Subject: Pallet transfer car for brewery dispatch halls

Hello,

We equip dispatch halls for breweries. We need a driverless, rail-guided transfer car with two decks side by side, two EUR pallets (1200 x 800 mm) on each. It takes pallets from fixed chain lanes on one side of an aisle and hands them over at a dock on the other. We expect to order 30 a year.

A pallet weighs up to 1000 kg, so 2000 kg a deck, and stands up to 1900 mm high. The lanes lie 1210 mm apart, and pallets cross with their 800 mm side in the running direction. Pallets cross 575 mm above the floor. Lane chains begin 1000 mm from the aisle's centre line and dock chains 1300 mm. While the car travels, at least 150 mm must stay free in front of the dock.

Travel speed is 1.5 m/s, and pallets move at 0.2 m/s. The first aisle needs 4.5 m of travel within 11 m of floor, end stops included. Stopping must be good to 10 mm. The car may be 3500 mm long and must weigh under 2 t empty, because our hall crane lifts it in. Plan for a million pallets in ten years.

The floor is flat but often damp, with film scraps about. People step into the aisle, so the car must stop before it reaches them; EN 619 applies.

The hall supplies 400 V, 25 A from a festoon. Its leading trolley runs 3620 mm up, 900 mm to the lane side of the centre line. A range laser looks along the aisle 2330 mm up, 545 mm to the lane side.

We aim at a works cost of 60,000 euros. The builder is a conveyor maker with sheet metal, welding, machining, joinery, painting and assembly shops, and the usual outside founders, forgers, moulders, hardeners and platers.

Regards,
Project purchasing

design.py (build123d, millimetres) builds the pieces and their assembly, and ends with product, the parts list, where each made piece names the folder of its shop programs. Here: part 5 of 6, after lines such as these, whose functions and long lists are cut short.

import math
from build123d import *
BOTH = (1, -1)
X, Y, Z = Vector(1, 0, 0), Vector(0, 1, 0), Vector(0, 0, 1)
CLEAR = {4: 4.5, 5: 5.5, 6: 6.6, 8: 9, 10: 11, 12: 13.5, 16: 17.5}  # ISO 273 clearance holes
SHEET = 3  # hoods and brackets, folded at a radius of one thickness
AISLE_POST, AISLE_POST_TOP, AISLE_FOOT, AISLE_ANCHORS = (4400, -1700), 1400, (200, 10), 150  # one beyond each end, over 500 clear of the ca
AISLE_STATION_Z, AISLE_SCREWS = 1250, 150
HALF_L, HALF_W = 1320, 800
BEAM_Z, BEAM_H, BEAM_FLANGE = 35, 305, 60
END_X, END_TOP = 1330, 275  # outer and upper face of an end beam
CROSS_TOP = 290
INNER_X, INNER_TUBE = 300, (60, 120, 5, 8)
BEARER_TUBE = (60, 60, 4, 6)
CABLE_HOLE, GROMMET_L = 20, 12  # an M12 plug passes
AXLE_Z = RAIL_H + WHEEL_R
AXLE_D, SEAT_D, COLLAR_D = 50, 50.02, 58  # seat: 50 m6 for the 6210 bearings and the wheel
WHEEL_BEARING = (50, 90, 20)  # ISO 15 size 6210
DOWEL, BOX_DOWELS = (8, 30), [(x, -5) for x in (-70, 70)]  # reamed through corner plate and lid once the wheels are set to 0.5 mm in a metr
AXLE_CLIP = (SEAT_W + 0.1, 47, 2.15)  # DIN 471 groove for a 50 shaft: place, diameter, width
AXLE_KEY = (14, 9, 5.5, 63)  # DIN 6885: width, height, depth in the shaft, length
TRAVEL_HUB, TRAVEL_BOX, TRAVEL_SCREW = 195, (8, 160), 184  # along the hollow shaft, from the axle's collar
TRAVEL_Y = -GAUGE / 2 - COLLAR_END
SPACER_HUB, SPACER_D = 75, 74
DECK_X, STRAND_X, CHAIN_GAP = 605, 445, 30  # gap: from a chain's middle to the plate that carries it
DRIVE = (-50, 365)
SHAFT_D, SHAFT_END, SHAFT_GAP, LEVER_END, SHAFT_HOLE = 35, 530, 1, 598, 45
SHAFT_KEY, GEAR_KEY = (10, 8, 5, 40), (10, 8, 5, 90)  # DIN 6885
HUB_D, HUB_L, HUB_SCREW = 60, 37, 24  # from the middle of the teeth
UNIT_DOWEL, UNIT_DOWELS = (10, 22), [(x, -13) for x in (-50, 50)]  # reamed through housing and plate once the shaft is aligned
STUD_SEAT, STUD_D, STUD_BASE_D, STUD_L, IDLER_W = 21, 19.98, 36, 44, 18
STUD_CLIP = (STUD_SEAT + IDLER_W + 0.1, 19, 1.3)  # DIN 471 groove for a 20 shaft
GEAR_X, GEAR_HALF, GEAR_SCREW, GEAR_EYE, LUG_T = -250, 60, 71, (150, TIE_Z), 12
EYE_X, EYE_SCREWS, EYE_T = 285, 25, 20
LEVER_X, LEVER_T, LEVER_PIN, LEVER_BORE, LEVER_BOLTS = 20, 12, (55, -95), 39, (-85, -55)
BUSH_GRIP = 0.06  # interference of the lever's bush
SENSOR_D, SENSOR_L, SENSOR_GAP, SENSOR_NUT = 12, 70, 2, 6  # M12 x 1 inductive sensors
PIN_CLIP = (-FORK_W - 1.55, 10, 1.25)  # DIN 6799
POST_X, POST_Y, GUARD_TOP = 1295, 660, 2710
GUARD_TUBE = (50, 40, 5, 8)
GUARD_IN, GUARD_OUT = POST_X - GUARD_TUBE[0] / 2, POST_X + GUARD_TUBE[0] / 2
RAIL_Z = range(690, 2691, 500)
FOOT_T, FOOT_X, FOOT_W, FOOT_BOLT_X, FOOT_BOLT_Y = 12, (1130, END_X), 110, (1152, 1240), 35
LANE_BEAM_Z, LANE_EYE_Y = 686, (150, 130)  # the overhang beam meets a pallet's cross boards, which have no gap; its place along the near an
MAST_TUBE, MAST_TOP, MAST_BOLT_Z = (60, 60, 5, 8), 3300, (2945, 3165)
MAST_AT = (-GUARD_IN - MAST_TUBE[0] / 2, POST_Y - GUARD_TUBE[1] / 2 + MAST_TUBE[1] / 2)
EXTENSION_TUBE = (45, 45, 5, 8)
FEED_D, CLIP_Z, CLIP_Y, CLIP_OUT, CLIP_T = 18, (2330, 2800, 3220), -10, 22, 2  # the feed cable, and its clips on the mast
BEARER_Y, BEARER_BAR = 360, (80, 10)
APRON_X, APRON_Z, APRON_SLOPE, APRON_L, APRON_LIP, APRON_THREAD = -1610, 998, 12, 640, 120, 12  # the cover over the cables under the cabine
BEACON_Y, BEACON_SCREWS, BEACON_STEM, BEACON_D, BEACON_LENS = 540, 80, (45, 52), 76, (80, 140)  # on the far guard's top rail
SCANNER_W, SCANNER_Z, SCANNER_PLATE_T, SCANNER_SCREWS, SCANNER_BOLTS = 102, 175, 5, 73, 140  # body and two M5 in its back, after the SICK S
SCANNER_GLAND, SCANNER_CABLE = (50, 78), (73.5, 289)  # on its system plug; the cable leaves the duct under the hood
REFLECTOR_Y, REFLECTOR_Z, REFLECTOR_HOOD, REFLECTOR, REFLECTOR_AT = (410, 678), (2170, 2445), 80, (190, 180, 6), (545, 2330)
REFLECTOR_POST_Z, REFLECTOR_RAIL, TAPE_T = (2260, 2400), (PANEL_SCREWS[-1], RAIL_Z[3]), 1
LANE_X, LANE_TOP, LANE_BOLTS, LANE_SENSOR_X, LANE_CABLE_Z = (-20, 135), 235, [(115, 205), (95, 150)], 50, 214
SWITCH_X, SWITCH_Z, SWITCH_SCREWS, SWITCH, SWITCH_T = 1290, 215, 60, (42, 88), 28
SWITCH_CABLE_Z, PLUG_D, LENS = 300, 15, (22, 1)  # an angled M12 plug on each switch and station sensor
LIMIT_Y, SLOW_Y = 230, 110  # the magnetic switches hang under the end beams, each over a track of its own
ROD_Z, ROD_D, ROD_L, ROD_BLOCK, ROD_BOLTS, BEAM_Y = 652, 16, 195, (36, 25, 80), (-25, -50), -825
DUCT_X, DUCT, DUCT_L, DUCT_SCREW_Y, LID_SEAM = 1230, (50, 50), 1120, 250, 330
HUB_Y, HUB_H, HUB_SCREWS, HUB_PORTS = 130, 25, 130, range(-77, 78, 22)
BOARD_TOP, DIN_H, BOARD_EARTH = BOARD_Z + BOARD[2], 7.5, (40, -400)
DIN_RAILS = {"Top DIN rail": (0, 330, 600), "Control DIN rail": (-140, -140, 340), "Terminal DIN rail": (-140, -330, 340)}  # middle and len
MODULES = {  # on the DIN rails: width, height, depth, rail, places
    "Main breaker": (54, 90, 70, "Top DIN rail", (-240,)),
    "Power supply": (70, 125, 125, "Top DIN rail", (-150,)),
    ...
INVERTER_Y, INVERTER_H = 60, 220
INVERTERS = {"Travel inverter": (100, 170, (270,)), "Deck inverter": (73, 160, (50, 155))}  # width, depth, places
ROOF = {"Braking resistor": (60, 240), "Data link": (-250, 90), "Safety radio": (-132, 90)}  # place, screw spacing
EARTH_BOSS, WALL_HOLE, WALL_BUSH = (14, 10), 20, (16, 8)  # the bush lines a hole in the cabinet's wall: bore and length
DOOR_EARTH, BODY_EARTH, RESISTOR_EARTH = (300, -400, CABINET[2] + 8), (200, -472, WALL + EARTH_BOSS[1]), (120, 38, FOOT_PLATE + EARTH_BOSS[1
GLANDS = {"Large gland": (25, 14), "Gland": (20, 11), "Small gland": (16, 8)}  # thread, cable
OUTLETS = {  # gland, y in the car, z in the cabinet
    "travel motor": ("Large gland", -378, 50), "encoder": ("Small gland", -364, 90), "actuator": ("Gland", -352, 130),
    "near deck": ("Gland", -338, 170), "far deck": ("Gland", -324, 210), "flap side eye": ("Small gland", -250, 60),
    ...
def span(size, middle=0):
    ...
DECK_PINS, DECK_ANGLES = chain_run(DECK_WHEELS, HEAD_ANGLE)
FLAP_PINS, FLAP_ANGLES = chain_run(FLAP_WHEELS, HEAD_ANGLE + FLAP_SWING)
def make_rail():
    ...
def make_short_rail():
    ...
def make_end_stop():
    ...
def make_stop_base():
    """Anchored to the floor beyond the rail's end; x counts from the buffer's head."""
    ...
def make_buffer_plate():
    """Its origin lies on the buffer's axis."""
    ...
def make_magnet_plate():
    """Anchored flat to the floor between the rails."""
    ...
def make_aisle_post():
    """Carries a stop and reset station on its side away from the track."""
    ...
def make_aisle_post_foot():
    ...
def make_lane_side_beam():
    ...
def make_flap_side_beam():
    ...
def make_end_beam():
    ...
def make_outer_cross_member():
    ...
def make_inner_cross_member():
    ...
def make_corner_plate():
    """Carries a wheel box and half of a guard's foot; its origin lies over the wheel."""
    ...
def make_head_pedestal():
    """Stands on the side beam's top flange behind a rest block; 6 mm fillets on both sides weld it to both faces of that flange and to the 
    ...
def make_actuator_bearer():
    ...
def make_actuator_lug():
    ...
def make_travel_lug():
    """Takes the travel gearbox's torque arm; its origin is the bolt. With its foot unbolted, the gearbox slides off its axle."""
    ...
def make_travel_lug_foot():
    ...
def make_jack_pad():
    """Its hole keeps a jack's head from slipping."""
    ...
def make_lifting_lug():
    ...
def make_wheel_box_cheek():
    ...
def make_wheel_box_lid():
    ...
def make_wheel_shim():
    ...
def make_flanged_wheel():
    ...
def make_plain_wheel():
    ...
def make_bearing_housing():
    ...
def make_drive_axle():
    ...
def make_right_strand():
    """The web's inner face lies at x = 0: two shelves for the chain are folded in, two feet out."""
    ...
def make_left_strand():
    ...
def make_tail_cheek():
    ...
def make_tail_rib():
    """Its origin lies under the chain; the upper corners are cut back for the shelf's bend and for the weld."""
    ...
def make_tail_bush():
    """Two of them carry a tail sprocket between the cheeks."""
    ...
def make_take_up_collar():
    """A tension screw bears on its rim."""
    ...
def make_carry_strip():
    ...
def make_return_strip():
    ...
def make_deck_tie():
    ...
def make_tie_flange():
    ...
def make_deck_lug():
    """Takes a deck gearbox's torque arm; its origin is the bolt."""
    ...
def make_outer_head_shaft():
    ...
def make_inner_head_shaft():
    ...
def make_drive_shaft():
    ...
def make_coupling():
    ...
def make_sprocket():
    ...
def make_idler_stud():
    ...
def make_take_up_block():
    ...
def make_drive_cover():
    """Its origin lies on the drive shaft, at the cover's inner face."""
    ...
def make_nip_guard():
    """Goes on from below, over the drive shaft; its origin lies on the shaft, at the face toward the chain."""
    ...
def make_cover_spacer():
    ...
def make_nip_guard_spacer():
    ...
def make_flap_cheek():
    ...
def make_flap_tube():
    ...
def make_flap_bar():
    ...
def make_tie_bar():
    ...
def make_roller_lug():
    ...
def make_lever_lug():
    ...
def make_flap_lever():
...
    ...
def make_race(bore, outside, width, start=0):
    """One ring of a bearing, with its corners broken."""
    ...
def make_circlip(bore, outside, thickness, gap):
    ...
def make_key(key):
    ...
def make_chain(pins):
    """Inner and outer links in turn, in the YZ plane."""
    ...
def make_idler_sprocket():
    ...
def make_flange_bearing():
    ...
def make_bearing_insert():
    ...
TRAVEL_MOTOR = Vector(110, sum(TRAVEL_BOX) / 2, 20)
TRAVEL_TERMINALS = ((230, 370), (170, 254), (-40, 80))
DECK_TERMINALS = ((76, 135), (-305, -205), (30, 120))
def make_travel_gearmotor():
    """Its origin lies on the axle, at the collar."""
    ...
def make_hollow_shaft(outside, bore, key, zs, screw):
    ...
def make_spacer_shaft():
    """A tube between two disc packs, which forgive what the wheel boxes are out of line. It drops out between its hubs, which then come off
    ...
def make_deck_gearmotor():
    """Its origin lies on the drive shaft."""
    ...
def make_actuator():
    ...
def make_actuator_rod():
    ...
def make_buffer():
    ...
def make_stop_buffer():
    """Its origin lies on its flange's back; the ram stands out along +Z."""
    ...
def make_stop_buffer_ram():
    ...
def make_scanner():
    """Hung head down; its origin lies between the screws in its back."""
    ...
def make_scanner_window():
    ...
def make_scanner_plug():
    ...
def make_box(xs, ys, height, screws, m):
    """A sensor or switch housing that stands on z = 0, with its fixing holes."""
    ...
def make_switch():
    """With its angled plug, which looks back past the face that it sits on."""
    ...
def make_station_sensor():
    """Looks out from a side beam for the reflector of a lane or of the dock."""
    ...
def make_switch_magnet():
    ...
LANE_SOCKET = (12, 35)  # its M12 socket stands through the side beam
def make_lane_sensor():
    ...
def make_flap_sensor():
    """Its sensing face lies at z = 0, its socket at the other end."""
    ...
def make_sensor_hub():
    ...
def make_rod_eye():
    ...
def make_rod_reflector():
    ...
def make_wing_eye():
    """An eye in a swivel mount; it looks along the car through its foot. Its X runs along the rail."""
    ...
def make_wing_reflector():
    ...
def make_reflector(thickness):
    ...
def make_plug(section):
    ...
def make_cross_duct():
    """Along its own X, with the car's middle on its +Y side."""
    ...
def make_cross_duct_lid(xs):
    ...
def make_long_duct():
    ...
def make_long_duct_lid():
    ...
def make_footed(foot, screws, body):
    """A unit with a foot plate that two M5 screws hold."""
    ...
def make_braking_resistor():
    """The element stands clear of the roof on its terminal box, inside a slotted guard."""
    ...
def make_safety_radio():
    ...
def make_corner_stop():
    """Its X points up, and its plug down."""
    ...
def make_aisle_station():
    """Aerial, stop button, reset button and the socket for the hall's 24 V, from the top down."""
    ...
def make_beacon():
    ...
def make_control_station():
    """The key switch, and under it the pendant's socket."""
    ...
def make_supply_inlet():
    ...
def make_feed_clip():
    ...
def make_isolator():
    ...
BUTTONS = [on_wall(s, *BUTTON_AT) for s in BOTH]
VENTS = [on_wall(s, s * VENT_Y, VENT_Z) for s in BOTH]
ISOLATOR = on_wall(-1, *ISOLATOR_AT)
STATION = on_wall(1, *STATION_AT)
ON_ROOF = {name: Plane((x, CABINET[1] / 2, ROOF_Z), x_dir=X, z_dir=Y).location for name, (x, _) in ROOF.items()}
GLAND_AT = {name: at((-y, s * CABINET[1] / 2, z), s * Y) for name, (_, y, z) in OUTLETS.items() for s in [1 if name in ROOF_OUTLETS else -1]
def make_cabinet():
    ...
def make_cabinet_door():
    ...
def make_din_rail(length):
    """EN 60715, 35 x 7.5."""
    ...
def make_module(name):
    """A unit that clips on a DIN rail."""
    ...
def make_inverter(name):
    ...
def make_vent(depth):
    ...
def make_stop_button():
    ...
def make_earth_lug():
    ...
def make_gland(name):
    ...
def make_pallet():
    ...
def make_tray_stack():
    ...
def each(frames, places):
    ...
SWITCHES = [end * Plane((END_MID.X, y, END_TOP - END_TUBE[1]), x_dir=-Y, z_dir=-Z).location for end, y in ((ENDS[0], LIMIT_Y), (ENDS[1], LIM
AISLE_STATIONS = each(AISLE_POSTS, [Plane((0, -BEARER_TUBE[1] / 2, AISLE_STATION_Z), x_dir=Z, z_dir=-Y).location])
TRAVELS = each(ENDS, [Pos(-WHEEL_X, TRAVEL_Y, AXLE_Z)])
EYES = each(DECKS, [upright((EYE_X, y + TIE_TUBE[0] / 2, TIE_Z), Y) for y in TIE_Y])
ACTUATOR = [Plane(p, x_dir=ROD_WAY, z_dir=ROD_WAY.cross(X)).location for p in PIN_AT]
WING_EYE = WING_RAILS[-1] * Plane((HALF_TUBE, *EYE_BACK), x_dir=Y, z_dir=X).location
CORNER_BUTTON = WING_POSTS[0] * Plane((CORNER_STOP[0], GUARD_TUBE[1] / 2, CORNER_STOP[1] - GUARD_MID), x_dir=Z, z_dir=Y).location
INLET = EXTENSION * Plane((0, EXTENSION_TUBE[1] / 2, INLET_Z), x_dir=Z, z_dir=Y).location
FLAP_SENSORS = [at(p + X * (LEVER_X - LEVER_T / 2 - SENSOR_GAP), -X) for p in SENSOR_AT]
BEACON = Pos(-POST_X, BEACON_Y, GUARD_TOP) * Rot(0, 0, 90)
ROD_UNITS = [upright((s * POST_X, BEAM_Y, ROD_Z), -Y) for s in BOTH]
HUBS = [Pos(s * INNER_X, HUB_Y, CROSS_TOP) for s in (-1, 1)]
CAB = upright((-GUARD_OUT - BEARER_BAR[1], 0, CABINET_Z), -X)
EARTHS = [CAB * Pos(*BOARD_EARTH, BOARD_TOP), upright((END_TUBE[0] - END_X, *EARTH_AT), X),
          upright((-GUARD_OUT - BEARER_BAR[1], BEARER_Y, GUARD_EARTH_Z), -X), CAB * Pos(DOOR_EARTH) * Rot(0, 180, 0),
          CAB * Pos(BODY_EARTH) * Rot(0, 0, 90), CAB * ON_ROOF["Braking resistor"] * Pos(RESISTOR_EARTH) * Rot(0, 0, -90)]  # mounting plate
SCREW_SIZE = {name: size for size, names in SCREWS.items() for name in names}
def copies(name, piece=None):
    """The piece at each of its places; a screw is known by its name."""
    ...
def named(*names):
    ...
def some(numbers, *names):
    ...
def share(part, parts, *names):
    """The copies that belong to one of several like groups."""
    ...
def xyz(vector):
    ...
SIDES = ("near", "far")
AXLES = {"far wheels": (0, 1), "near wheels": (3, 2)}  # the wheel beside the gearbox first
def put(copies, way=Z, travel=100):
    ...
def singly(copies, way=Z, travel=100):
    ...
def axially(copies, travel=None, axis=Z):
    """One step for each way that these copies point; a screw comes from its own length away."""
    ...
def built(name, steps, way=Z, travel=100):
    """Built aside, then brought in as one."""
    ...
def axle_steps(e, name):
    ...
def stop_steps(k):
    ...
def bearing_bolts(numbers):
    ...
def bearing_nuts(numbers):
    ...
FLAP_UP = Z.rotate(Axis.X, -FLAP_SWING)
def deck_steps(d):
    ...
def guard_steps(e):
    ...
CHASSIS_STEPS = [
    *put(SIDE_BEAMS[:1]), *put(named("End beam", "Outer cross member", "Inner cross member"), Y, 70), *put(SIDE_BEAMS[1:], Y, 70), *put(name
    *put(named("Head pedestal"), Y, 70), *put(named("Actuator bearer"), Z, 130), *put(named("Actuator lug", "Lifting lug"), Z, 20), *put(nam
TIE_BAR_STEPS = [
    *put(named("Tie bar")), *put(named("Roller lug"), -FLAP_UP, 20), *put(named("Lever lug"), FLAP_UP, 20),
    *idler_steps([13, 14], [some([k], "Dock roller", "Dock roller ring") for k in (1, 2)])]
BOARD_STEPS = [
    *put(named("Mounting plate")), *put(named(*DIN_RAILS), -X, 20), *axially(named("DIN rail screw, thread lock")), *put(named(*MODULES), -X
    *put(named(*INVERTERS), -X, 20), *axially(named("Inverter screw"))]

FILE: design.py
CABINET_STEPS = [
    *put(named("Cabinet")), *axially(named(*GLANDS, "Wall bush"), 15), *axially(named("Outlet filter", "Filter fan"), 60), *axially(named("Vent screw")),
    *axially(named("Emergency stop button"), 60), *axially(named("Button nut"), 60), *axially(named("Isolator", "Control station", *ROOF), 20), *axially(named("Unit screw")),
    *axially(named("Earth lug")[4:], 20), *axially(named("Earth stud")[4:])]


def fitted(*names):
    """Pieces that are laid on along their own Z, and then their screws."""
    return [step for name in names for step in axially(named(name), None if name in SCREW_SIZE else 40)]


ORDER = [
    *put(named("Rail", "Short rail")), *(step for k in range(4) for step in built(f"stop {k + 1}", stop_steps(k))),
    *fitted("Magnet plate", "Switch magnet", "Magnet screw"),
    *(step for e, side in enumerate(SIDES) for step in built(f"{side} post", singly(share(e, 2, "Aisle post foot", "Aisle post"), Z, 20))), *fitted("Post plug", "Aisle stop station", "Station screw"),
    *(step for e, name in enumerate(AXLES) for step in built(name, axle_steps(e, name))), *fitted("Wheel shim"),
    *built("chassis", [*built("frame", CHASSIS_STEPS), *fitted("Limit switch", "Slow-down switch"), *axially(named("Switch screw")[:2 * len(SWITCHES)])], Z, 400),
    *fitted("Wheel box bolt, thread lock", "Wheel box dowel", "Vent plug", "Top plug"),
    *(step for e in range(2) for step in built(f"travel lug {e + 1}", [*put(share(e, 2, "Travel lug foot")), *put(share(e, 2, "Travel lug"), X * BOTH[e], 20)], Z, 130)),
    *fitted("Travel arm bolt, thread lock", "Lug washer", "Lug bolt, thread lock"),
    *fitted("Cross duct", "Long duct", "Duct screw, thread lock", "Grommet", "Cross duct lid", "Short duct lid", "Long duct lid", "Sensor hub", "Hub screw", "Rest block", "Rest block bolt, thread lock"),
    *axially(named("Stop screw nut"), 15), *fitted("Stop screw"),
    *fitted("Flap sensor bracket", "Sensor bracket bolt, thread lock"),
    *put(named("Flap actuator", "Flap actuator rod"), Z, 60), *axially(["Actuator pin-1"], 50), *axially(["Pin clip-1"], 20, X), *fitted("Flap sensor", "Sensor nut"),
    *built("near deck", [*deck_steps(0), *built("lever", [*put(named("Flap lever")), *fitted("Lever bush")], -X, 30)], Z, 300), *built("far deck", deck_steps(1), Z, 300),
    *fitted("Strand bolt"), *({"put": named("Strand nut")[k::2], "path": [[0, 0, -22], [0, -80 * s, 0]]} for k, s in enumerate(BOTH)),
    *bearing_bolts(range(13, 17)), *bearing_nuts(range(13, 17)), *axially(["Actuator pin-2"], 50), *axially(["Pin clip-2"], 20, X),

    *built("tie bar", TIE_BAR_STEPS, -FLAP_UP, 90), *fitted("Tie bar bolt, thread lock", "Lever bolt, thread lock"),
    *(step for e, side in enumerate(SIDES) for step in built(f"{side} guard", guard_steps(e))), *fitted("Foot bolt, thread lock", "Tube plug"), *axially(named("Rivet nut")[:-2], 20),
    *(step for k, ends in ((1, (1, 4)), (2, (2, 3))) for step in built(f"overhead tie {k}", [*put(some([k], "Overhead tie")), *put(some(ends[:1], "Tie plate"), X, 20), *put(some(ends[1:], "Tie plate"), -X, 20)])),
    *fitted("Tie plate bolt, thread lock", "Guard panel", "Panel screw", "Wing panel", "Far wing panel", "Wing screw", "Lane side reflector", "Lane side photo-eye", "Wing eye screw"),
    *fitted("Corner stop button", "Corner stop screw", "Beacon", "Beacon screw"),
    *built("mast head", [*put(named("Mast extension")), *fitted("Tow arm", "Arm plug"), *axially(named("Rivet nut")[-2:], 20), *fitted("Supply inlet", "Inlet screw")], Z, 420),
    *fitted("Mast bolt, thread lock", "Feed clip", "Clip screw, thread lock"),
    *built("cabinet", CABINET_STEPS, -X), *fitted("Cabinet bolt, thread lock"), *built("switchgear", BOARD_STEPS, -X, 320), *fitted("Mounting plate bolt, thread lock"),
    *axially(named("Earth lug")[:3], 40), *axially(named("Earth stud")[:3]), {"group": "door", "steps": [*put(named("Cabinet door")), *axially(["Earth lug-4"], 20), *axially(["Earth stud-4"])]},
    {"put": ["@door"], "path": [[0, 0, 26], [-100, 0, 0]]}, *fitted("Door lock screw"), *put(named("Cable cover"), -X, 320), *fitted("Cable cover screw, thread lock"),
    *fitted("Buffer", "Buffer screw, thread lock", "Rail scraper", "Scraper holder", "Scraper screw"),
    *(step for e, side in enumerate(SIDES) for step in built(f"{side} scanner", [*put(share(e, 2, "Safety scanner", "Scanner window", "Scanner plug")),
      *put(share(e, 2, "Scanner plate"), -X * BOTH[e], 20), *axially(share(e, 2, "Scanner screw"))], X * BOTH[e])),
    *fitted("Scanner plate screw, thread lock"), *(step for e in range(2) for step in singly(share(e, 2, "Hood pad", "Scanner hood", "Hood screw"), Z, 50)),
    *put(named("Reflector bracket"), X), *fitted("Reflector screw, thread lock", "Foam tape", "Range reflector"),
    *built("lane sensor", [*put(named("Lane sensor bracket")), *put(named("Lane sensor"), -Y, 60), *fitted("Lane sensor screw")], -Y), *fitted("Bracket bolt, thread lock", "Dock sensor", "Lane presence sensor"),
    *axially(named("Switch screw")[2 * len(SWITCHES):]),
    *fitted("Rod holder", "Holder screw", "Sensor rod"), *axially(named("Overhang reflector", "Overhang photo-eye"), 80), *fitted("Rod set screw"),
    *(step for k in range(4) for step in built(f"load {k + 1}", singly(share(k, 4, "Pallet", "Tray stack")), Y, 1800))]


# Electrics
# 400 V 25 A, three phases and earth: festoon, inlet on the mast, isolator, main breaker, two safety contactors in series, and the tops of four breakers: one for each inverter, and 4 A for the brakes.
# 24 V 20 A: the power supply behind the main breaker feeds the controllers, sensors, fan, beacon, data link and the actuator driver, 11 A in all, each through a fuse terminal.
# Travel motors, 2.2 kW 4.7 A each, in parallel: travel inverter, cable 4G2.5 + 2 x 2 x 1 screened to the far one and on to the near one; one pair has both thermal switches in series.
# The far encoder has a cable to the travel inverter, and so has the braking resistor; the near encoder has one to the terminal strip, for the safety controller's speed monitor.
# Deck motors, 1.5 kW 3.4 A each: a deck inverter each, cables 4G1.5 + 2 x 1 screened. A pair in each motor cable frees the brake; the brake relay block feeds it from the brake breaker.
# Flap actuator, 24 V 6 A: actuator driver, cable 2 x 1.5 + 3 x 0.5 with the potentiometer.
# Braking resistor: its thermal switch, normally closed, lies in the common return of both contactors' coils and so takes the mains off the inverters; their mirror contacts tell the safety controller.
# Inputs of the safety controller: two scanners, three stop buttons, the safety radio, two limit switches, the slow-down switch, two flap sensors, two dock sensors, two lane presence sensors, both overhang beams and the key switch.
# It has the travel inverter brake at 0.7 m/s2, which any load case grips at a friction of 0.08; at rest, or if the ramp is missed, it takes the torque off all drives and drops both contactors and all brakes.
# It switches the leading scanner's field with the measured speed, in seven steps of 0.2 m/s: from 2.4 m ahead of the car at 1.5 m/s to 0.41 m at 0.3 m/s, each 100 wider than the car on both sides.
# Past a slow-down magnet it watches a ramp down to 0.3 m/s; past a limit magnet it stops the car. Travel needs the flaps up and both beams clear.
# A deck gets torque only with the car at rest and a station proven: by its own lane presence sensor with the flaps up, or by both dock sensors with the flaps down. The station's ready signal, over the data link, then starts it.
# At a lane the flaps stay up both ways, as the pallets' end stop. A load eye slows and stops the deck; should it miss, the beam on the flap side takes the torque off. At the dock the beam on the lane side does the same.
# The actuator driver is freed to lower the flaps only while both dock sensors see their reflectors; it may always raise them once the beam on the flap side is clear.
# Only the reset button of an aisle stop station starts the car again: they stand outside its path, one at each end and on each side, and between them see all round it. A lost radio link counts as a stop.
# With the key at hand or override, a hold-to-run pendant jogs it at 0.2 m/s, also back off a limit.
# Far sensor hub, the lane sensor, the flap sensors and the far deck's lane presence sensor. Near hub: the near deck's, the near limit switch and the corner stop button.
# Each hub has a trunk cable to the terminal strip; the dock sensors, the switches under the far end and both overhang beams have cables of their own.
# Earth: from the inlet to the terminal strip, and from there to studs on the mounting plate, the cabinet's body, its door, the braking resistor, the far guard and the chassis, and through its cable to every motor.
# The aisle's range laser aims at the reflector on the near guard, and the car learns its place over the data link. Laser, festoon, lanes and dock with their reflectors, and the 24 V of the aisle stop stations, belong to the hall.

BEND, KNEE_X, DROP_X, SAG_Z, DUCT_Z, UPPER_Z = 3.4, -1350, -1150, 440, CROSS_TOP + 13, CROSS_TOP + 25  # bend radius in diameters, and the cables' levels
EYE_D, EYE_RUN_X, WIRE_D, WIRE_Z = 5, -1342, 5, BOARD_TOP + 22
FEED_AT = (MAST_AT[0] - MAST_TUBE[0] / 2 - CLIP_T - FEED_D / 2, MAST_AT[1] + CLIP_Y + CLIP_OUT)
POWER, SIGNAL, CONTROL, EARTH = "#e07818 rubber", "black rubber", "#2050b0 plastic", "#7fb020 plastic"


def cable(d, finish, corners, last="car", first="car"):
    """A cable along straight runs, with every corner rounded; it starts on the body first and ends on last."""
    points = [Vector(p) for p in corners]
    ways = [(b - a).normalized() for a, b in zip(points, points[1:])]
    through = [(points[0], ways[0])]
    for corner, before, after in zip(points[1:], ways, ways[1:]):
        cut = BEND * d * math.tan(math.radians(before.get_angle(after)) / 2)
        through += [(corner - before * cut, before), (corner + after * cut, after)]
    through.append((points[-1], ways[-1]))
    return {"d": d, "finish": finish, "through": [[last if k > len(through) - 3 else first, xyz(p), xyz(way)] for k, (p, way) in enumerate(through)]}


def inside(*points):
    return [(CAB * Pos(p)).position for p in points]


def terminal(name, side, number=0, shift=0):
    """Where a wire enters the top (1) or bottom (-1) of a unit in the cabinet."""
    if name in INVERTERS:
        return INVERTERS[name][2][number] + shift, INVERTER_Y + side * INVERTER_H / 2, BOARD_TOP + 60
    _, high, _, rail, places = MODULES[name]
    return places[number] + shift, DIN_RAILS[rail][1] + side * high / 2, WIRE_Z


def outlet(name, end, lane, route, finish=SIGNAL, last="car"):
    """From a terminal, along a lane in the cabinet and through a gland. The route's points may leave y open: there the cable keeps the gland's."""
    gland, y, z = OUTLETS[name]
    start = inside(end, (end[0], lane, end[2]), (-y, lane, z))
    x = start[-1].X
    return cable(GLANDS[gland][1], finish, start + [(x if p[0] is None else p[0], y if p[1] is None else p[1], p[2]) for p in route], last)


def ducted(name, x, *rest, lift=0, level=DUCT_Z):
    """Down behind the cable cover, under the guard and along a duct as far as x."""
    knee, drop = KNEE_X - 0.4 * OUTLETS[name][2], DROP_X + lift
    return [(None, None, APRON_Z - 90), (knee, None, SAG_Z + lift), (drop, None, SAG_Z + lift), (drop, None, level), (x, None, level), *rest]


def to_scanner(s):
    (y, z), x = SCANNER_CABLE, END_X + SCANNER_PLATE_T + SCANNER_GLAND[0]
    return [(s * DUCT_X, s * y, z), (s * x, s * y, z), (s * x, 0, z), (s * x, 0, SCANNER_Z + SCANNER_GLAND[1])]


def to_dock_sensor(s):
    """Out of the cross duct's end, round the guard's foot and through the side beam."""
    x, y, z = FOOT_X[0] - 15, -BEAM_FLANGE / 2 - DUCT_L / 2, SWITCH_CABLE_Z
    return [(s * DUCT_X, None, UPPER_Z), (s * DUCT_X, y, UPPER_Z), (s * x, y, z), (s * x, BEAM_FLANGE - HALF_W, z), (s * SWITCH_X, BEAM_FLANGE - HALF_W, z), (s * SWITCH_X, -PLUG_Y, z)]


def to_hub(port, z, hub=0):
    x, y = HUBS[hub].position.X - 20, HUB_Y + HUB_PORTS[port]
    return [(x, y, z), (x, y, CROSS_TOP + HUB_H)]


def from_lane_presence(s, port, hub):
    """Through the side beam, and beside an inner cross member over the trunking."""
    x, z = s * (INNER_X + 70), 345
    return [(s * DECK_X, PLUG_Y, SWITCH_CABLE_Z), (s * DECK_X, 700, SWITCH_CABLE_Z), (x, 700, SWITCH_CABLE_Z), (x, 450, SWITCH_CABLE_Z), (x, 400, z), (x, HUB_Y + HUB_PORTS[port], z), *to_hub(port, z, hub)]


def from_eye(k, z, shift=0):
    start = (EYES[k] * Pos(shift, -18, EYE_T / 2)).position
    return [start, (start.X, start.Y, z)]


def from_flap_sensor(k, x, port):
    start, y, z = (FLAP_SENSORS[k] * Pos(0, 0, SENSOR_L)).position, 10 * k - 715, 339
    turn = start.X - 22 - 8 * k
    return [start, (turn, start.Y, start.Z), (turn, y, start.Z), (turn, y, z), (x, y, z), (x, HUB_Y + HUB_PORTS[port], z), *to_hub(port, z)]


def wire(a, b, lanes, trunk=None, finish=CONTROL, d=WIRE_D):
    """In the cabinet: out of a to a lane, along it, by a trunk to a second lane if there is one, and into b."""
    turn = [(trunk, lane, p[2]) for lane, p in zip(lanes, (a, b))] if trunk else []
    return cable(d, finish, inside(a, (a[0], lanes[0], a[2]), *turn, (b[0], lanes[-1], b[2]), b))


def through_wall(place, depth, y, end, finish=CONTROL, d=WIRE_D, trunk=None):
    """From the back of a unit in the cabinet's wall or roof to a lane, and into a terminal."""
    start, free = [(place * Pos(0, 0, -z)).position for z in (depth, depth + 8 * d)]
    turn = [(free.X, y, free.Z)] if trunk is None else [(trunk, free.Y, WIRE_Z + 30), (trunk, y, WIRE_Z + 30)]
    return cable(d, finish, inside(start, free, *turn, (end[0], y, end[2]), end))


def from_hall(station):
    """The 24 V lead of an aisle stop station: down its post, over the foot and away along the floor."""
    floor, foot = 4 - AISLE_STATION_Z, AISLE_FOOT[1]
    corners = [(-79, 20), (floor + foot, 20), (floor + foot, 100), (floor, 160), (floor, 260)]
    return cable(8, SIGNAL, [(station * Pos(up, 24, out)).position for up, out in corners], "track", "track")


def strip(side, shift):
    return terminal("Terminal strip", side, 0, shift)


DECK_BOX = [Vector(s * DECK_X + GEAR_X + sum(DECK_TERMINALS[0]) / 2, 0, DRIVE[1] + DECK_TERMINALS[2][0]) for s in BOTH]
ENCODERS = [(travel * Pos(TRAVEL_MOTOR + Vector(455, 40, 0))).position for travel in TRAVELS]
MOTOR_TOP, MOTOR_SIDE, PLUG_Y = AXLE_Z + TRAVEL_TERMINALS[2][1], -TRAVEL_Y - TRAVEL_TERMINALS[1][1], HALF_W + (SWITCH_T - PLUG_D) / 2
BEACON_PLUG = (BEACON * Pos(1 - BEACON_STEM[0] / 2, 0, 28)).position
ACTUATOR_PLUG = (ACTUATOR[0] * Pos(70, 0, 40)).position + X * 38
ROD_EYE = (ROD_UNITS[1] * Pos(-12, 48, 0)).position
WING_EYE_PLUG = (WING_EYE * Pos(-14, 0, 22)).position
SWITCH_PLUGS = [(switch * Pos(0, SWITCH_CABLE_Z - SWITCH_Z, (SWITCH_T - PLUG_D) / 2)).position for switch in SWITCHES]
CORNER_PLUG, CORNER_DROP = (CORNER_BUTTON * Pos(-32, 11, 18)).position, (CORNER_BUTTON * Pos(-140, 11, 4)).position
FEED = [(INLET * Pos(-52.5, 0, 35)).position, (CAB * ISOLATOR * Pos(55, 0, 40)).position]
LUGS = each(EARTHS, [Pos(0, 24, 3.5)])
RESISTOR_GLAND, RESISTOR_LUG = GLAND_AT["resistor earth"].position, (CAB.inverse() * LUGS[5]).position
TRUNK, NEAR_TRUNK = (hub.position + Vector(15, HUB_PORTS[-1], HUB_H) for hub in HUBS)
CABLES = [
    cable(FEED_D, SIGNAL, [FEED[0], FEED[0] - Z * 30, (FEED_AT[0], FEED[0].Y, MAST_TOP + 65), (*FEED_AT, MAST_TOP - 20), (*FEED_AT, RAIL_Z[3] - 40), FEED[1] + Z * 120, FEED[1]]),
    outlet("travel motor", terminal("Travel inverter", -1), -200, ducted("travel motor", -790, (-790, None, MOTOR_TOP)), POWER),
    cable(11, POWER, [(-715, -378, MOTOR_TOP), (-715, -378, DUCT_Z), (815, -378, DUCT_Z), (815, -378, 225), (815, 200, 225), (790, 300, 170), (790, MOTOR_SIDE, 170)]),
    outlet("encoder", terminal("Travel inverter", -1, 0, 30), -130, ducted("encoder", ENCODERS[0].X, (ENCODERS[0].X, None, ENCODERS[0].Z), tuple(ENCODERS[0]))),
    outlet("near encoder", strip(-1, -120), -425, ducted("near encoder", ENCODERS[1].X + 35, (ENCODERS[1].X + 35, None, ENCODERS[1].Z), (ENCODERS[1].X, 430, ENCODERS[1].Z), tuple(ENCODERS[1]), lift=20)),
    *(outlet(f"{side} deck", terminal("Deck inverter", -1, 1 - d), -260 - 40 * d, ducted(f"{side} deck", DECK_BOX[d].X, (DECK_BOX[d].X, None, DECK_BOX[d].Z)), POWER) for d, side in enumerate(SIDES)),
    outlet("actuator", strip(-1, 130), -415, ducted("actuator", 100, (100, None, ACTUATOR_PLUG.Z), (100, ACTUATOR_PLUG.Y, ACTUATOR_PLUG.Z), tuple(ACTUATOR_PLUG)), last="actuator"),
    outlet("flap side eye", strip(-1, 105), -445, [(None, None, 760), (EYE_RUN_X, -300, ROD_Z), (EYE_RUN_X, -450, ROD_Z), (EYE_RUN_X, -550, ROD_EYE.Z), (EYE_RUN_X, ROD_EYE.Y, ROD_EYE.Z), tuple(ROD_EYE)]),
    outlet("lane side eye", strip(-1, 70), -455, [(None, None, 760), (EYE_RUN_X, 300, ROD_Z), (EYE_RUN_X, POST_Y - 60, ROD_Z), (EYE_RUN_X, POST_Y + 40, LANE_BEAM_Z), tuple(WING_EYE_PLUG)]),
    outlet("near dock sensor", strip(-1, 30), -440, ducted("near dock sensor", 1000, (1100, None, UPPER_Z), *to_dock_sensor(1))),
    outlet("near scanner", strip(-1, -10), -440, ducted("near scanner", DUCT_X, *to_scanner(1))),
    outlet("sensor hub", strip(-1, -50), -440, ducted("sensor hub", TRUNK.X, (TRUNK.X, None, 390), (TRUNK.X, TRUNK.Y, 390), tuple(TRUNK))),
    outlet("far scanner", strip(-1, -90), -440, ducted("far scanner", -DUCT_X, *to_scanner(-1))),
    outlet("far dock sensor", strip(-1, -105), -440, [*ducted("far dock sensor", 0)[:3], (DROP_X, None, UPPER_Z), *to_dock_sensor(-1)]),
    outlet("near hub", strip(-1, -30), -425, ducted("near hub", 470, (470, None, 390), (NEAR_TRUNK.X, NEAR_TRUNK.Y, 390), tuple(NEAR_TRUNK), lift=40, level=UPPER_Z + 2)),
    *(outlet(name, strip(-1, shift), -430, [*ducted(name, 0)[:2], (plug.X, None, SAG_Z), tuple(plug)]) for name, shift, plug in zip(("far limit", "slow-down"), (90, 50), SWITCH_PLUGS[1:])),
    cable(8, SIGNAL, [SWITCH_PLUGS[0], (SWITCH_PLUGS[0].X, LIMIT_Y, 345), (450, LIMIT_Y, 345), (410, HUB_Y + HUB_PORTS[5], 345), *to_hub(5, 345, 1)]),
    cable(6, SIGNAL, [CORNER_PLUG, CORNER_PLUG - Z * 40, CORNER_DROP, (CORNER_DROP.X, CORNER_DROP.Y, ROD_Z), (POST_X, POST_Y + 28, ROD_Z), (POST_X, POST_Y + 28, UPPER_Z), (1115, POST_Y + 28, UPPER_Z), (1115, 590, UPPER_Z),
                      (DUCT_X, 590, UPPER_Z), (DUCT_X, 378, UPPER_Z), (425, 378, UPPER_Z), (425, 378, 360), (425, HUB_Y + HUB_PORTS[4], 360), *to_hub(4, 360, 1)]),
    outlet("beacon", terminal("Logic controller", 1, 0, -40), -30, [(None, None, 2120), (-GUARD_OUT - 6, 440, 2260), (-GUARD_OUT - 6, 440, BEACON_PLUG.Z), (-POST_X, 480, BEACON_PLUG.Z), tuple(BEACON_PLUG)]),
    cable(EYE_D, SIGNAL, [*from_eye(0, 375, -15), (900, -560, 375), (895, -450, 339), (875, 335, 339), (875, 335, DUCT_Z), (-242, 335, DUCT_Z), (-242, 335, 362), (-242, HUB_Y + HUB_PORTS[5], 362), *to_hub(5, 362)]),
    cable(EYE_D, SIGNAL, [*from_eye(1, 420), (890, 322, 370), (890, 322, DUCT_Z), (-252, 322, DUCT_Z), (-252, 322, 350), (-252, HUB_Y + HUB_PORTS[6], 350), *to_hub(6, 350)]),
    cable(EYE_D, SIGNAL, [*from_eye(2, 339), *to_hub(0, 339)]),
    cable(EYE_D, SIGNAL, [*from_eye(3, 370), *to_hub(7, 370)]),
    cable(EYE_D, SIGNAL, [(LANE_SENSOR_X, LANE_SOCKET[1] - HALF_W - 2 * SHEET, LANE_CABLE_Z), (LANE_SENSOR_X, -715, LANE_CABLE_Z), (-262, -715, LANE_CABLE_Z), (-262, -715, 339),
                          (-262, HUB_Y + HUB_PORTS[1], 339), *to_hub(1, 339)]),
    *(cable(EYE_D, SIGNAL, from_flap_sensor(k, x, k + 2)) for k, x in enumerate((-254, -246))),
    cable(8, SIGNAL, from_lane_presence(-1, 4, 0)),
    cable(8, SIGNAL, from_lane_presence(1, 6, 1)),
    through_wall(ISOLATOR * Pos(2.5, 0, 0), 0, 440, terminal("Main breaker", 1), SIGNAL, 9),
    wire(terminal("Main breaker", -1, 0, 12), terminal("Power supply", -1, 0, -20), [245], finish=SIGNAL),
    wire(terminal("Main breaker", -1, 0, -10), terminal("Contactor", 1, 0, 14), [228, 415], -94, SIGNAL, 8),
    wire(terminal("Contactor", -1, 0, 4), terminal("Contactor", -1, 1, 0), [245], finish=SIGNAL, d=8),
    wire(terminal("Contactor", 1, 1), terminal("Motor breaker", 1, 0, -12), [415], finish=SIGNAL, d=8),
    *(wire(terminal("Motor breaker", 1, k, 4), terminal("Motor breaker", 1, k + 1, -10), [425], finish=SIGNAL, d=8) for k in (0, 1)),
    wire(terminal("Motor breaker", 1, 0, 18), terminal("Brake breaker", 1, 0, 10), [400], finish=SIGNAL),
    *(wire(terminal("Motor breaker", -1, k, 10), terminal(name, 1, n, -20), [225], finish=SIGNAL, d=6)
      for k, (name, n) in enumerate((("Deck inverter", 0), ("Deck inverter", 1), ("Travel inverter", 0)))),
    wire(terminal("Power supply", 1, 0, 20), strip(1, -125), [430, -270], -318),
    wire(terminal("Logic controller", -1, 0, -20), strip(1, -50), [-245]),
    wire(terminal("Safety controller", -1), strip(1, 0), [-245]),
    wire(terminal("Brake relay block", -1), strip(1, 60), [-245]),
    wire(terminal("Actuator driver", -1), strip(1, 98), [-255]),
    wire(terminal("Logic controller", 1, 0, 50), terminal("Actuator driver", 1), [-50]),
    wire(terminal("Safety controller", 1, 0, 22), terminal("Brake relay block", 1), [-65]),
    wire(terminal("Safety controller", 1, 0, 8), terminal("Contactor", -1, 0, -8), [190]),
    wire(terminal("Safety controller", 1, 0, -4), terminal("Contactor", -1, 1, 18), [205]),
    wire(terminal("Logic controller", 1, 0, 20), terminal("Deck inverter", 1, 0, 22), [200]),
    wire(terminal("Deck inverter", -1, 0, 20), terminal("Deck inverter", -1, 1, -20), [-90]),
    wire(terminal("Deck inverter", -1, 1, 20), terminal("Travel inverter", -1, 0, -30), [-90]),
    through_wall(BUTTONS[0], 55, -225, terminal("Safety controller", -1, 0, 22)),
    through_wall(BUTTONS[1], 55, 10, terminal("Safety controller", 1, 0, -22)),
    through_wall(VENTS[1] * Pos(82, 0, 0), 45, -210, strip(1, -85)),
    through_wall(ON_ROOF["Data link"], 0, 60, terminal("Logic controller", 1, 0, -10), trunk=-305),
    through_wall(STATION, 0, -278, strip(1, 30), trunk=335),
    through_wall(ON_ROOF["Braking resistor"] * Pos(4, 0, 0), 0, 215, terminal("Travel inverter", 1, 0, 25), SIGNAL, trunk=220),
    through_wall(ON_ROOF["Braking resistor"] * Pos(-4, 0, 0), 0, 435, terminal("Contactor", 1, 1, 16)),  # its thermal switch
    wire(terminal("Contactor", 1, 1, -14), terminal("Contactor", 1, 0, -12), [395]),  # the coils' common return
    through_wall(ON_ROOF["Safety radio"], 0, 40, terminal("Safety controller", 1, 0, -30), trunk=-105),
    wire(terminal("Safety controller", 1, 0, 30), terminal("Actuator driver", 1, 0, -7), [-35]),
    wire(terminal("Safety controller", 1, 0, -13), terminal("Deck inverter", 1), [215]),
    wire(terminal("Brake breaker", -1), terminal("Brake relay block", 1, 0, 10), [180], finish=SIGNAL),
    wire(strip(1, 116), terminal("Deck inverter", -1, 0, -22), [-235], finish=SIGNAL),
    through_wall(ISOLATOR * Pos(-5, 0, 0), 0, -285, strip(1, -135), EARTH, trunk=-335),
    wire(strip(1, 130), tuple((CAB.inverse() * LUGS[0]).position), [-265], finish=EARTH),
    wire(strip(1, 137), tuple((CAB.inverse() * LUGS[3]).position), [-280], finish=EARTH),
    cable(WIRE_D, EARTH, inside(strip(-1, 137), (strip(-1, 137)[0], BODY_EARTH[1], WIRE_Z), (120, BODY_EARTH[1], BODY_EARTH[2] + 3.5)) + [LUGS[4].position]),
    cable(8, EARTH, inside(strip(1, 107), *((strip(1, 107)[0], -272, z) for z in (WIRE_Z, RESISTOR_GLAND.Z)), (RESISTOR_GLAND.X, -272, RESISTOR_GLAND.Z),
                           RESISTOR_GLAND + Y * 85, RESISTOR_GLAND + Vector(-70, 85, 0), RESISTOR_LUG + X * 50, RESISTOR_LUG)),
    outlet("guard earth", strip(-1, -70), -410, [(None, None, 900), (LUGS[2].position.X, BEARER_Y, 900), tuple(LUGS[2].position)], EARTH),
    outlet("earth", strip(-1, -134), -395, [*ducted("earth", 0)[:2], (LUGS[1].position.X, None, SAG_Z), tuple(LUGS[1].position)], EARTH),
    *map(from_hall, AISLE_STATIONS)]


if __name__ == "__main__":
    assembly = Compound(children=[
        *copies("Rail", make_rail()),  # Rail
        *copies("Short rail", make_short_rail()),  # Short rail
        *copies("Stop base", make_stop_base()),  # Stop base
        *copies("Buffer plate", make_buffer_plate()),  # Buffer plate
        *copies("End stop", make_end_stop()),  # End stop
        *copies("Stop buffer", make_stop_buffer()),  # Stop buffer
        *copies("Stop buffer ram", make_stop_buffer_ram()),  # Stop buffer ram
        *copies("End stop bolt"),  # End stop bolt
        *copies("Magnet plate", make_magnet_plate()),  # Magnet plate
        *copies("Switch magnet", make_switch_magnet()),  # Switch magnet
        *copies("Magnet screw"),  # Magnet screw
        *copies("Aisle post foot", make_aisle_post_foot()),  # Aisle post foot
        *copies("Aisle post", make_aisle_post()),  # Aisle post
        *copies("Post plug", make_plug(BEARER_TUBE)),  # Post plug
        *copies("Aisle stop station", make_aisle_station()),  # Aisle stop station
        *copies("Station screw"),  # Station screw
        *copies("Flap side beam", make_flap_side_beam()),  # Flap side beam
        *copies("Lane side beam", make_lane_side_beam()),  # Lane side beam
        *copies("End beam", make_end_beam()),  # End beam
        *copies("Outer cross member", make_outer_cross_member()),  # Outer cross member
        *copies("Inner cross member", make_inner_cross_member()),  # Inner cross member
        *copies("Corner plate", make_corner_plate()),  # Corner plate
        *copies("Head pedestal", make_head_pedestal()),  # Head pedestal
        *copies("Actuator bearer", make_actuator_bearer()),  # Actuator bearer
        *copies("Actuator lug", make_actuator_lug()),  # Actuator lug
        *copies("Jack pad", make_jack_pad()),  # Jack pad
        *copies("Lifting lug", make_lifting_lug()),  # Lifting lug
        *copies("Travel lug", make_travel_lug()),  # Travel lug
        *copies("Travel lug foot", make_travel_lug_foot()),  # Travel lug foot
        *copies("Lug washer", make_ring(10.5, 20, 2)),  # Lug washer
        *copies("Lug bolt, thread lock"),  # Lug bolt, thread lock
        *copies("Wheel box cheek", make_wheel_box_cheek()),  # Wheel box cheek
        *copies("Wheel box lid", make_wheel_box_lid()),  # Wheel box lid
        *copies("Wheel shim", make_wheel_shim()),  # Wheel shim
        *copies("Wheel box bolt, thread lock"),  # Wheel box bolt, thread lock
        *copies("Wheel box dowel", make_dowel(*DOWEL)),  # Wheel box dowel
        *copies("Plain wheel", make_plain_wheel()),  # Plain wheel
        *copies("Flanged wheel", make_flanged_wheel()),  # Flanged wheel
        *copies("Drive axle", make_drive_axle()),  # Drive axle
        *copies("Axle key", make_key(AXLE_KEY)),  # Axle key
        *copies("Axle circlip", make_circlip(AXLE_CLIP[1], 57, 2, 6)),  # Axle circlip
        *copies("Bearing housing", make_bearing_housing()),  # Bearing housing
        *copies("Housing bolt, thread lock"),  # Housing bolt, thread lock
        *copies("Wheel bearing outer ring", make_race(62, *WHEEL_BEARING[1:])),  # Wheel bearing outer ring
        *copies("Wheel bearing inner ring", make_race(AXLE_D, 62, WHEEL_BEARING[2])),  # Wheel bearing inner ring
        *copies("Travel motor", make_travel_gearmotor()),  # Travel motor
        *copies("Travel motor output", make_hollow_shaft(SPACER_D, AXLE_D, AXLE_KEY, (0, TRAVEL_HUB), TRAVEL_SCREW)),  # Travel motor output
        *copies("Spacer shaft", make_spacer_shaft()),  # Spacer shaft
        *copies("Axle set screw, thread lock"),  # Axle set screw, thread lock
        *copies("Torque arm bolt, thread lock"),  # Torque arm bolt, thread lock
        *copies("Travel arm bolt, thread lock"),  # Travel arm bolt, thread lock
        *copies("Right strand", make_right_strand()),  # Right strand
        *copies("Left strand", make_left_strand()),  # Left strand
        *copies("Tail rib", make_tail_rib()),  # Tail rib
        *copies("Tail cheek", make_tail_cheek()),  # Tail cheek
        *copies("Strand bolt"),  # Strand bolt
        *copies("Strand nut", make_lock_nut()),  # Strand nut
        *copies("Carry strip", make_carry_strip()),  # Carry strip
        *copies("Return strip", make_return_strip()),  # Return strip
        *copies("Strip screw", make_strip_screw()),  # Strip screw
        *copies("Deck tie", make_deck_tie()),  # Deck tie
        *copies("Tie flange", make_tie_flange()),  # Tie flange
        *copies("Tie bolt, thread lock"),  # Tie bolt, thread lock
        *copies("Deck lug", make_deck_lug()),  # Deck lug
        *copies("Outer head shaft", make_outer_head_shaft()),  # Outer head shaft
        *copies("Inner head shaft", make_inner_head_shaft()),  # Inner head shaft
        *copies("Drive shaft", make_drive_shaft()),  # Drive shaft
        *copies("Head key", make_key(SHAFT_KEY)),  # Head key
        *copies("Drive key", make_key(SHAFT_KEY)),  # Drive key
        *copies("Gearbox key", make_key(GEAR_KEY)),  # Gearbox key
        *copies("Coupling", make_coupling()),  # Coupling
        *copies("Coupling set screw, thread lock"),  # Coupling set screw, thread lock
        *copies("Sprocket", make_sprocket()),  # Sprocket
        *copies("Sprocket set screw, thread lock"),  # Sprocket set screw, thread lock
        *copies("Deck motor", make_deck_gearmotor()),  # Deck motor
        *copies("Deck motor output", make_hollow_shaft(HUB_D, SHAFT_D, GEAR_KEY, (-GEAR_HALF, GEAR_SCREW + 10), GEAR_SCREW)),  # Deck motor output
        *copies("Gearbox set screw, thread lock"),  # Gearbox set screw, thread lock
        *copies("Flange bearing", make_flange_bearing()),  # Flange bearing
        *copies("Flange bearing insert", make_bearing_insert()),  # Flange bearing insert
        *copies("Bearing set screw"),  # Bearing set screw
        *copies("Bearing bolt"),  # Bearing bolt
        *copies("Bearing nut", make_lock_nut()),  # Bearing nut
        *copies("Bearing dowel", make_dowel(*UNIT_DOWEL)),  # Bearing dowel
        *copies("Idler stud", make_idler_stud()),  # Idler stud
        *copies("Stud bolt, thread lock"),  # Stud bolt, thread lock
        *copies("Take-up washer", make_ring(13, 24, 2.5)),  # Take-up washer
        *copies("Stud circlip", make_circlip(STUD_CLIP[1], 25, 1.2, 3)),  # Stud circlip
        *copies("Idler sprocket", make_idler_sprocket()),  # Idler sprocket
        *copies("Idler bearing ring", make_race(20, 30, IDLER_W, -IDLER_W / 2)),  # Idler bearing ring
        *copies("Tail bush", make_tail_bush()),  # Tail bush

        *copies("Take-up collar", make_take_up_collar()),  # Take-up collar
        *copies("Tail bolt"),  # Tail bolt
        *copies("Tail nut", make_lock_nut()),  # Tail nut
        *copies("Take-up block", make_take_up_block()),  # Take-up block
        *copies("Take-up bolt, thread lock"),  # Take-up bolt, thread lock
        *copies("Tension screw"),  # Tension screw
        *copies("Tension nut", make_nut(10)),  # Tension nut
        *copies("Deck chain", make_chain(DECK_PINS)),  # Deck chain
        *copies("Drive cover", make_drive_cover()),  # Drive cover
        *copies("Cover spacer", make_cover_spacer()),  # Cover spacer
        *copies("Cover screw"),  # Cover screw
        *copies("Nip guard", make_nip_guard()),  # Nip guard
        *copies("Nip guard spacer", make_nip_guard_spacer()),  # Nip guard spacer
        *copies("Nip guard bolt"),  # Nip guard bolt
        *copies("Load photo-eye", make_box(span(45), (-18, 40), EYE_T, [(x, 0) for x in span(EYE_SCREWS)], CLEAR[4])),  # Load photo-eye
        *copies("Photo-eye screw"),  # Photo-eye screw
        *copies("Flap cheek", make_flap_cheek()),  # Flap cheek
        *copies("Flap tube", make_flap_tube()),  # Flap tube
        *copies("Flap bar", make_flap_bar()),  # Flap bar
        *copies("Chain guide", make_chain_guide()),  # Chain guide
        *copies("Guide spacer", make_guide_spacer()),  # Guide spacer
        *copies("Guide bolt, thread lock"),  # Guide bolt, thread lock
        *copies("Flap chain", make_chain(FLAP_PINS)),  # Flap chain
        *copies("Tie bar", make_tie_bar()),  # Tie bar
        *copies("Tie bar bolt, thread lock"),  # Tie bar bolt, thread lock
        *copies("Roller lug", make_roller_lug()),  # Roller lug
        *copies("Dock roller", make_race(29, 47, IDLER_W, -IDLER_W / 2)),  # Dock roller
        *copies("Dock roller ring", make_race(20, 29, IDLER_W, -IDLER_W / 2)),  # Dock roller ring
        *copies("Lever lug", make_lever_lug()),  # Lever lug
        *copies("Flap lever", make_flap_lever()),  # Flap lever
        *copies("Lever bush", make_ring(SHAFT_D + 0.04, LEVER_BORE + BUSH_GRIP, LEVER_T)),  # Lever bush
        *copies("Lever bolt, thread lock"),  # Lever bolt, thread lock
        *copies("Flap actuator", make_actuator()),  # Flap actuator
        *copies("Flap actuator rod", make_actuator_rod()),  # Flap actuator rod
        *copies("Actuator pin", make_actuator_pin()),  # Actuator pin
        *copies("Pin clip", make_circlip(PIN_CLIP[1], 20, 1.2, 8.3)),  # Pin clip
        *copies("Flap sensor bracket", make_flap_sensor_bracket()),  # Flap sensor bracket
        *copies("Sensor bracket bolt, thread lock"),  # Sensor bracket bolt, thread lock
        *copies("Flap sensor", make_flap_sensor()),  # Flap sensor
        *copies("Sensor nut", make_nut(SENSOR_D, SENSOR_NUT)),  # Sensor nut
        *copies("Rest block", make_rest_block()),  # Rest block
        *copies("Rest block bolt, thread lock"),  # Rest block bolt, thread lock
        *copies("Stop screw"),  # Stop screw
        *copies("Stop screw nut", make_nut(12)),  # Stop screw nut
        *copies("Guard post", make_guard_post()),  # Guard post
        *copies("Reflector post", make_reflector_post()),  # Reflector post
        *copies("Mast", make_mast()),  # Mast
        *copies("Mast collar", make_mast_collar()),  # Mast collar
        *copies("Guard rail", make_guard_rail()),  # Guard rail
        *copies("Middle rail", make_middle_rail()),  # Middle rail
        *copies("Reflector rail", make_reflector_rail()),  # Reflector rail
        *copies("Top rail", make_top_rail()),  # Top rail
        *copies("Beacon rail", make_beacon_rail()),  # Beacon rail
        *copies("Wing rail", make_wing_rail()),  # Wing rail
        *copies("Eye rail", make_eye_rail()),  # Eye rail
        *copies("Button post", make_button_post()),  # Button post
        *copies("Wing post", make_wing_post()),  # Wing post
        *copies("Tube plug", make_plug(GUARD_TUBE)),  # Tube plug
        *copies("Guard foot", make_guard_foot()),  # Guard foot
        *copies("Foot bolt, thread lock"),  # Foot bolt, thread lock
        *copies("Gusset", make_gusset()),  # Gusset
        *copies("Guard panel", make_guard_panel()),  # Guard panel
        *copies("Panel screw"),  # Panel screw
        *copies("Wing panel", make_wing_panel()),  # Wing panel
        *copies("Far wing panel", make_far_wing_panel()),  # Far wing panel
        *copies("Wing screw"),  # Wing screw
        *copies("Overhead tie", make_overhead_tie()),  # Overhead tie
        *copies("Tie plate", make_tie_plate()),  # Tie plate
        *copies("Tie plate bolt, thread lock"),  # Tie plate bolt, thread lock
        *copies("Rivet nut", make_rivet_nut()),  # Rivet nut
        *copies("Mast extension", make_mast_extension()),  # Mast extension
        *copies("Tow arm", make_tow_arm()),  # Tow arm
        *copies("Arm plug", make_plug(EXTENSION_TUBE)),  # Arm plug
        *copies("Mast bolt, thread lock"),  # Mast bolt, thread lock
        *copies("Supply inlet", make_supply_inlet()),  # Supply inlet
        *copies("Inlet screw"),  # Inlet screw
        *copies("Feed clip", make_feed_clip()),  # Feed clip
        *copies("Clip screw, thread lock"),  # Clip screw, thread lock
        *copies("Cabinet bearer", make_cabinet_bearer()),  # Cabinet bearer
        *copies("Cable cover", make_cable_cover()),  # Cable cover
        *copies("Cable cover screw, thread lock"),  # Cable cover screw, thread lock
        *copies("Beacon", make_beacon()),  # Beacon
        *copies("Beacon screw"),  # Beacon screw
        *copies("Vent plug"),  # Vent plug
        *copies("Top plug"),  # Top plug
        *copies("Buffer", make_buffer()),  # Buffer
        *copies("Buffer screw, thread lock"),  # Buffer screw, thread lock
        *copies("Rail scraper", make_rail_scraper()),  # Rail scraper
        *copies("Scraper holder", make_scraper_holder()),  # Scraper holder
        *copies("Scraper screw"),  # Scraper screw
        *copies("Scanner plate", make_scanner_plate()),  # Scanner plate
        *copies("Scanner plate screw, thread lock"),  # Scanner plate screw, thread lock
        *copies("Safety scanner", make_scanner()),  # Safety scanner
        *copies("Scanner window", make_scanner_window()),  # Scanner window
        *copies("Scanner plug", make_scanner_plug()),  # Scanner plug
        *copies("Scanner screw"),  # Scanner screw
        *copies("Scanner hood", make_scanner_hood()),  # Scanner hood
        *copies("Hood pad", make_hood_pad()),  # Hood pad
        *copies("Hood screw"),  # Hood screw
        *copies("Reflector bracket", make_reflector_bracket()),  # Reflector bracket
        *copies("Reflector screw, thread lock"),  # Reflector screw, thread lock
        *copies("Foam tape", make_reflector(TAPE_T)),  # Foam tape
        *copies("Range reflector", make_reflector(REFLECTOR[2])),  # Range reflector
        *copies("Lane sensor bracket", make_lane_sensor_bracket()),  # Lane sensor bracket
        *copies("Bracket bolt, thread lock"),  # Bracket bolt, thread lock
        *copies("Lane sensor", make_lane_sensor()),  # Lane sensor
        *copies("Lane sensor screw"),  # Lane sensor screw
        *copies("Limit switch", make_switch()),  # Limit switch
        *copies("Slow-down switch", make_switch()),  # Slow-down switch
        *copies("Dock sensor", make_station_sensor()),  # Dock sensor
        *copies("Lane presence sensor", make_station_sensor()),  # Lane presence sensor
        *copies("Switch screw"),  # Switch screw
        *copies("Rod holder", make_rod_holder()),  # Rod holder
        *copies("Holder screw"),  # Holder screw
        *copies("Sensor rod", make_sensor_rod()),  # Sensor rod
        *copies("Rod set screw"),  # Rod set screw
        *copies("Overhang reflector", make_rod_reflector()),  # Overhang reflector
        *copies("Overhang photo-eye", make_rod_eye()),  # Overhang photo-eye
        *copies("Lane side reflector", make_wing_reflector()),  # Lane side reflector
        *copies("Lane side photo-eye", make_wing_eye()),  # Lane side photo-eye
        *copies("Wing eye screw"),  # Wing eye screw
        *copies("Corner stop button", make_corner_stop()),  # Corner stop button
        *copies("Corner stop screw"),  # Corner stop screw
        *copies("Cross duct", make_cross_duct()),  # Cross duct
        *copies("Cross duct lid", make_cross_duct_lid((-DUCT_L / 2, LID_SEAM - 1))),  # Cross duct lid
        *copies("Short duct lid", make_cross_duct_lid((LID_SEAM + 1, DUCT_L / 2))),  # Short duct lid
        *copies("Long duct", make_long_duct()),  # Long duct
        *copies("Long duct lid", make_long_duct_lid()),  # Long duct lid
        *copies("Duct screw, thread lock"),  # Duct screw, thread lock
        *copies("Grommet", make_ring(8.2, CABLE_HOLE, GROMMET_L, -GROMMET_L)),  # Grommet
        *copies("Sensor hub", make_sensor_hub()),  # Sensor hub
        *copies("Hub screw"),  # Hub screw
        *copies("Cabinet", make_cabinet()),  # Cabinet
        *copies("Cabinet bolt, thread lock"),  # Cabinet bolt, thread lock
        *copies("Cabinet door", make_cabinet_door()),  # Cabinet door
        *copies("Door lock screw"),  # Door lock screw
        *copies("Mounting plate", make_mounting_plate()),  # Mounting plate
        *copies("Mounting plate bolt, thread lock"),  # Mounting plate bolt, thread lock
        *copies("Top DIN rail", make_din_rail(DIN_RAILS["Top DIN rail"][2])),  # Top DIN rail
        *copies("Control DIN rail", make_din_rail(DIN_RAILS["Control DIN rail"][2])),  # Control DIN rail
        *copies("Terminal DIN rail", make_din_rail(DIN_RAILS["Terminal DIN rail"][2])),  # Terminal DIN rail
        *copies("DIN rail screw, thread lock"),  # DIN rail screw, thread lock
        *copies("Main breaker", make_module("Main breaker")),  # Main breaker
        *copies("Power supply", make_module("Power supply")),  # Power supply
        *copies("Contactor", make_module("Contactor")),  # Contactor
        *copies("Motor breaker", make_module("Motor breaker")),  # Motor breaker
        *copies("Brake breaker", make_module("Brake breaker")),  # Brake breaker
        *copies("Logic controller", make_module("Logic controller")),  # Logic controller
        *copies("Safety controller", make_module("Safety controller")),  # Safety controller
        *copies("Brake relay block", make_module("Brake relay block")),  # Brake relay block
        *copies("Actuator driver", make_module("Actuator driver")),  # Actuator driver
        *copies("Terminal strip", make_module("Terminal strip")),  # Terminal strip
        *copies("Travel inverter", make_inverter("Travel inverter")),  # Travel inverter
        *copies("Deck inverter", make_inverter("Deck inverter")),  # Deck inverter
        *copies("Inverter screw"),  # Inverter screw
        *copies("Earth lug", make_earth_lug()),  # Earth lug
        *copies("Earth stud"),  # Earth stud
        *copies("Wall bush", make_ring(WALL_BUSH[0], WALL_HOLE, WALL_BUSH[1], -WALL_BUSH[1])),  # Wall bush
        *copies("Isolator", make_isolator()),  # Isolator
        *copies("Control station", make_control_station()),  # Control station
        *copies("Braking resistor", make_braking_resistor()),  # Braking resistor
        *copies("Data link", make_footed(60, ROOF["Data link"][1], (70, 60, 110))),  # Data link
        *copies("Safety radio", make_safety_radio()),  # Safety radio
        *copies("Unit screw"),  # Unit screw
        *copies("Outlet filter", make_vent(18)),  # Outlet filter
        *copies("Filter fan", make_vent(45)),  # Filter fan
        *copies("Vent screw"),  # Vent screw
        *copies("Emergency stop button", make_stop_button()),  # Emergency stop button
        *copies("Button nut", make_ring(22, 30, 6)),  # Button nut
        *copies("Large gland", make_gland("Large gland")),  # Large gland
        *copies("Gland", make_gland("Gland")),  # Gland
        *copies("Small gland", make_gland("Small gland")),  # Small gland
        *copies("Pallet", make_pallet()),  # Pallet
        *copies("Tray stack", make_tray_stack()),  # Tray stack
    ])
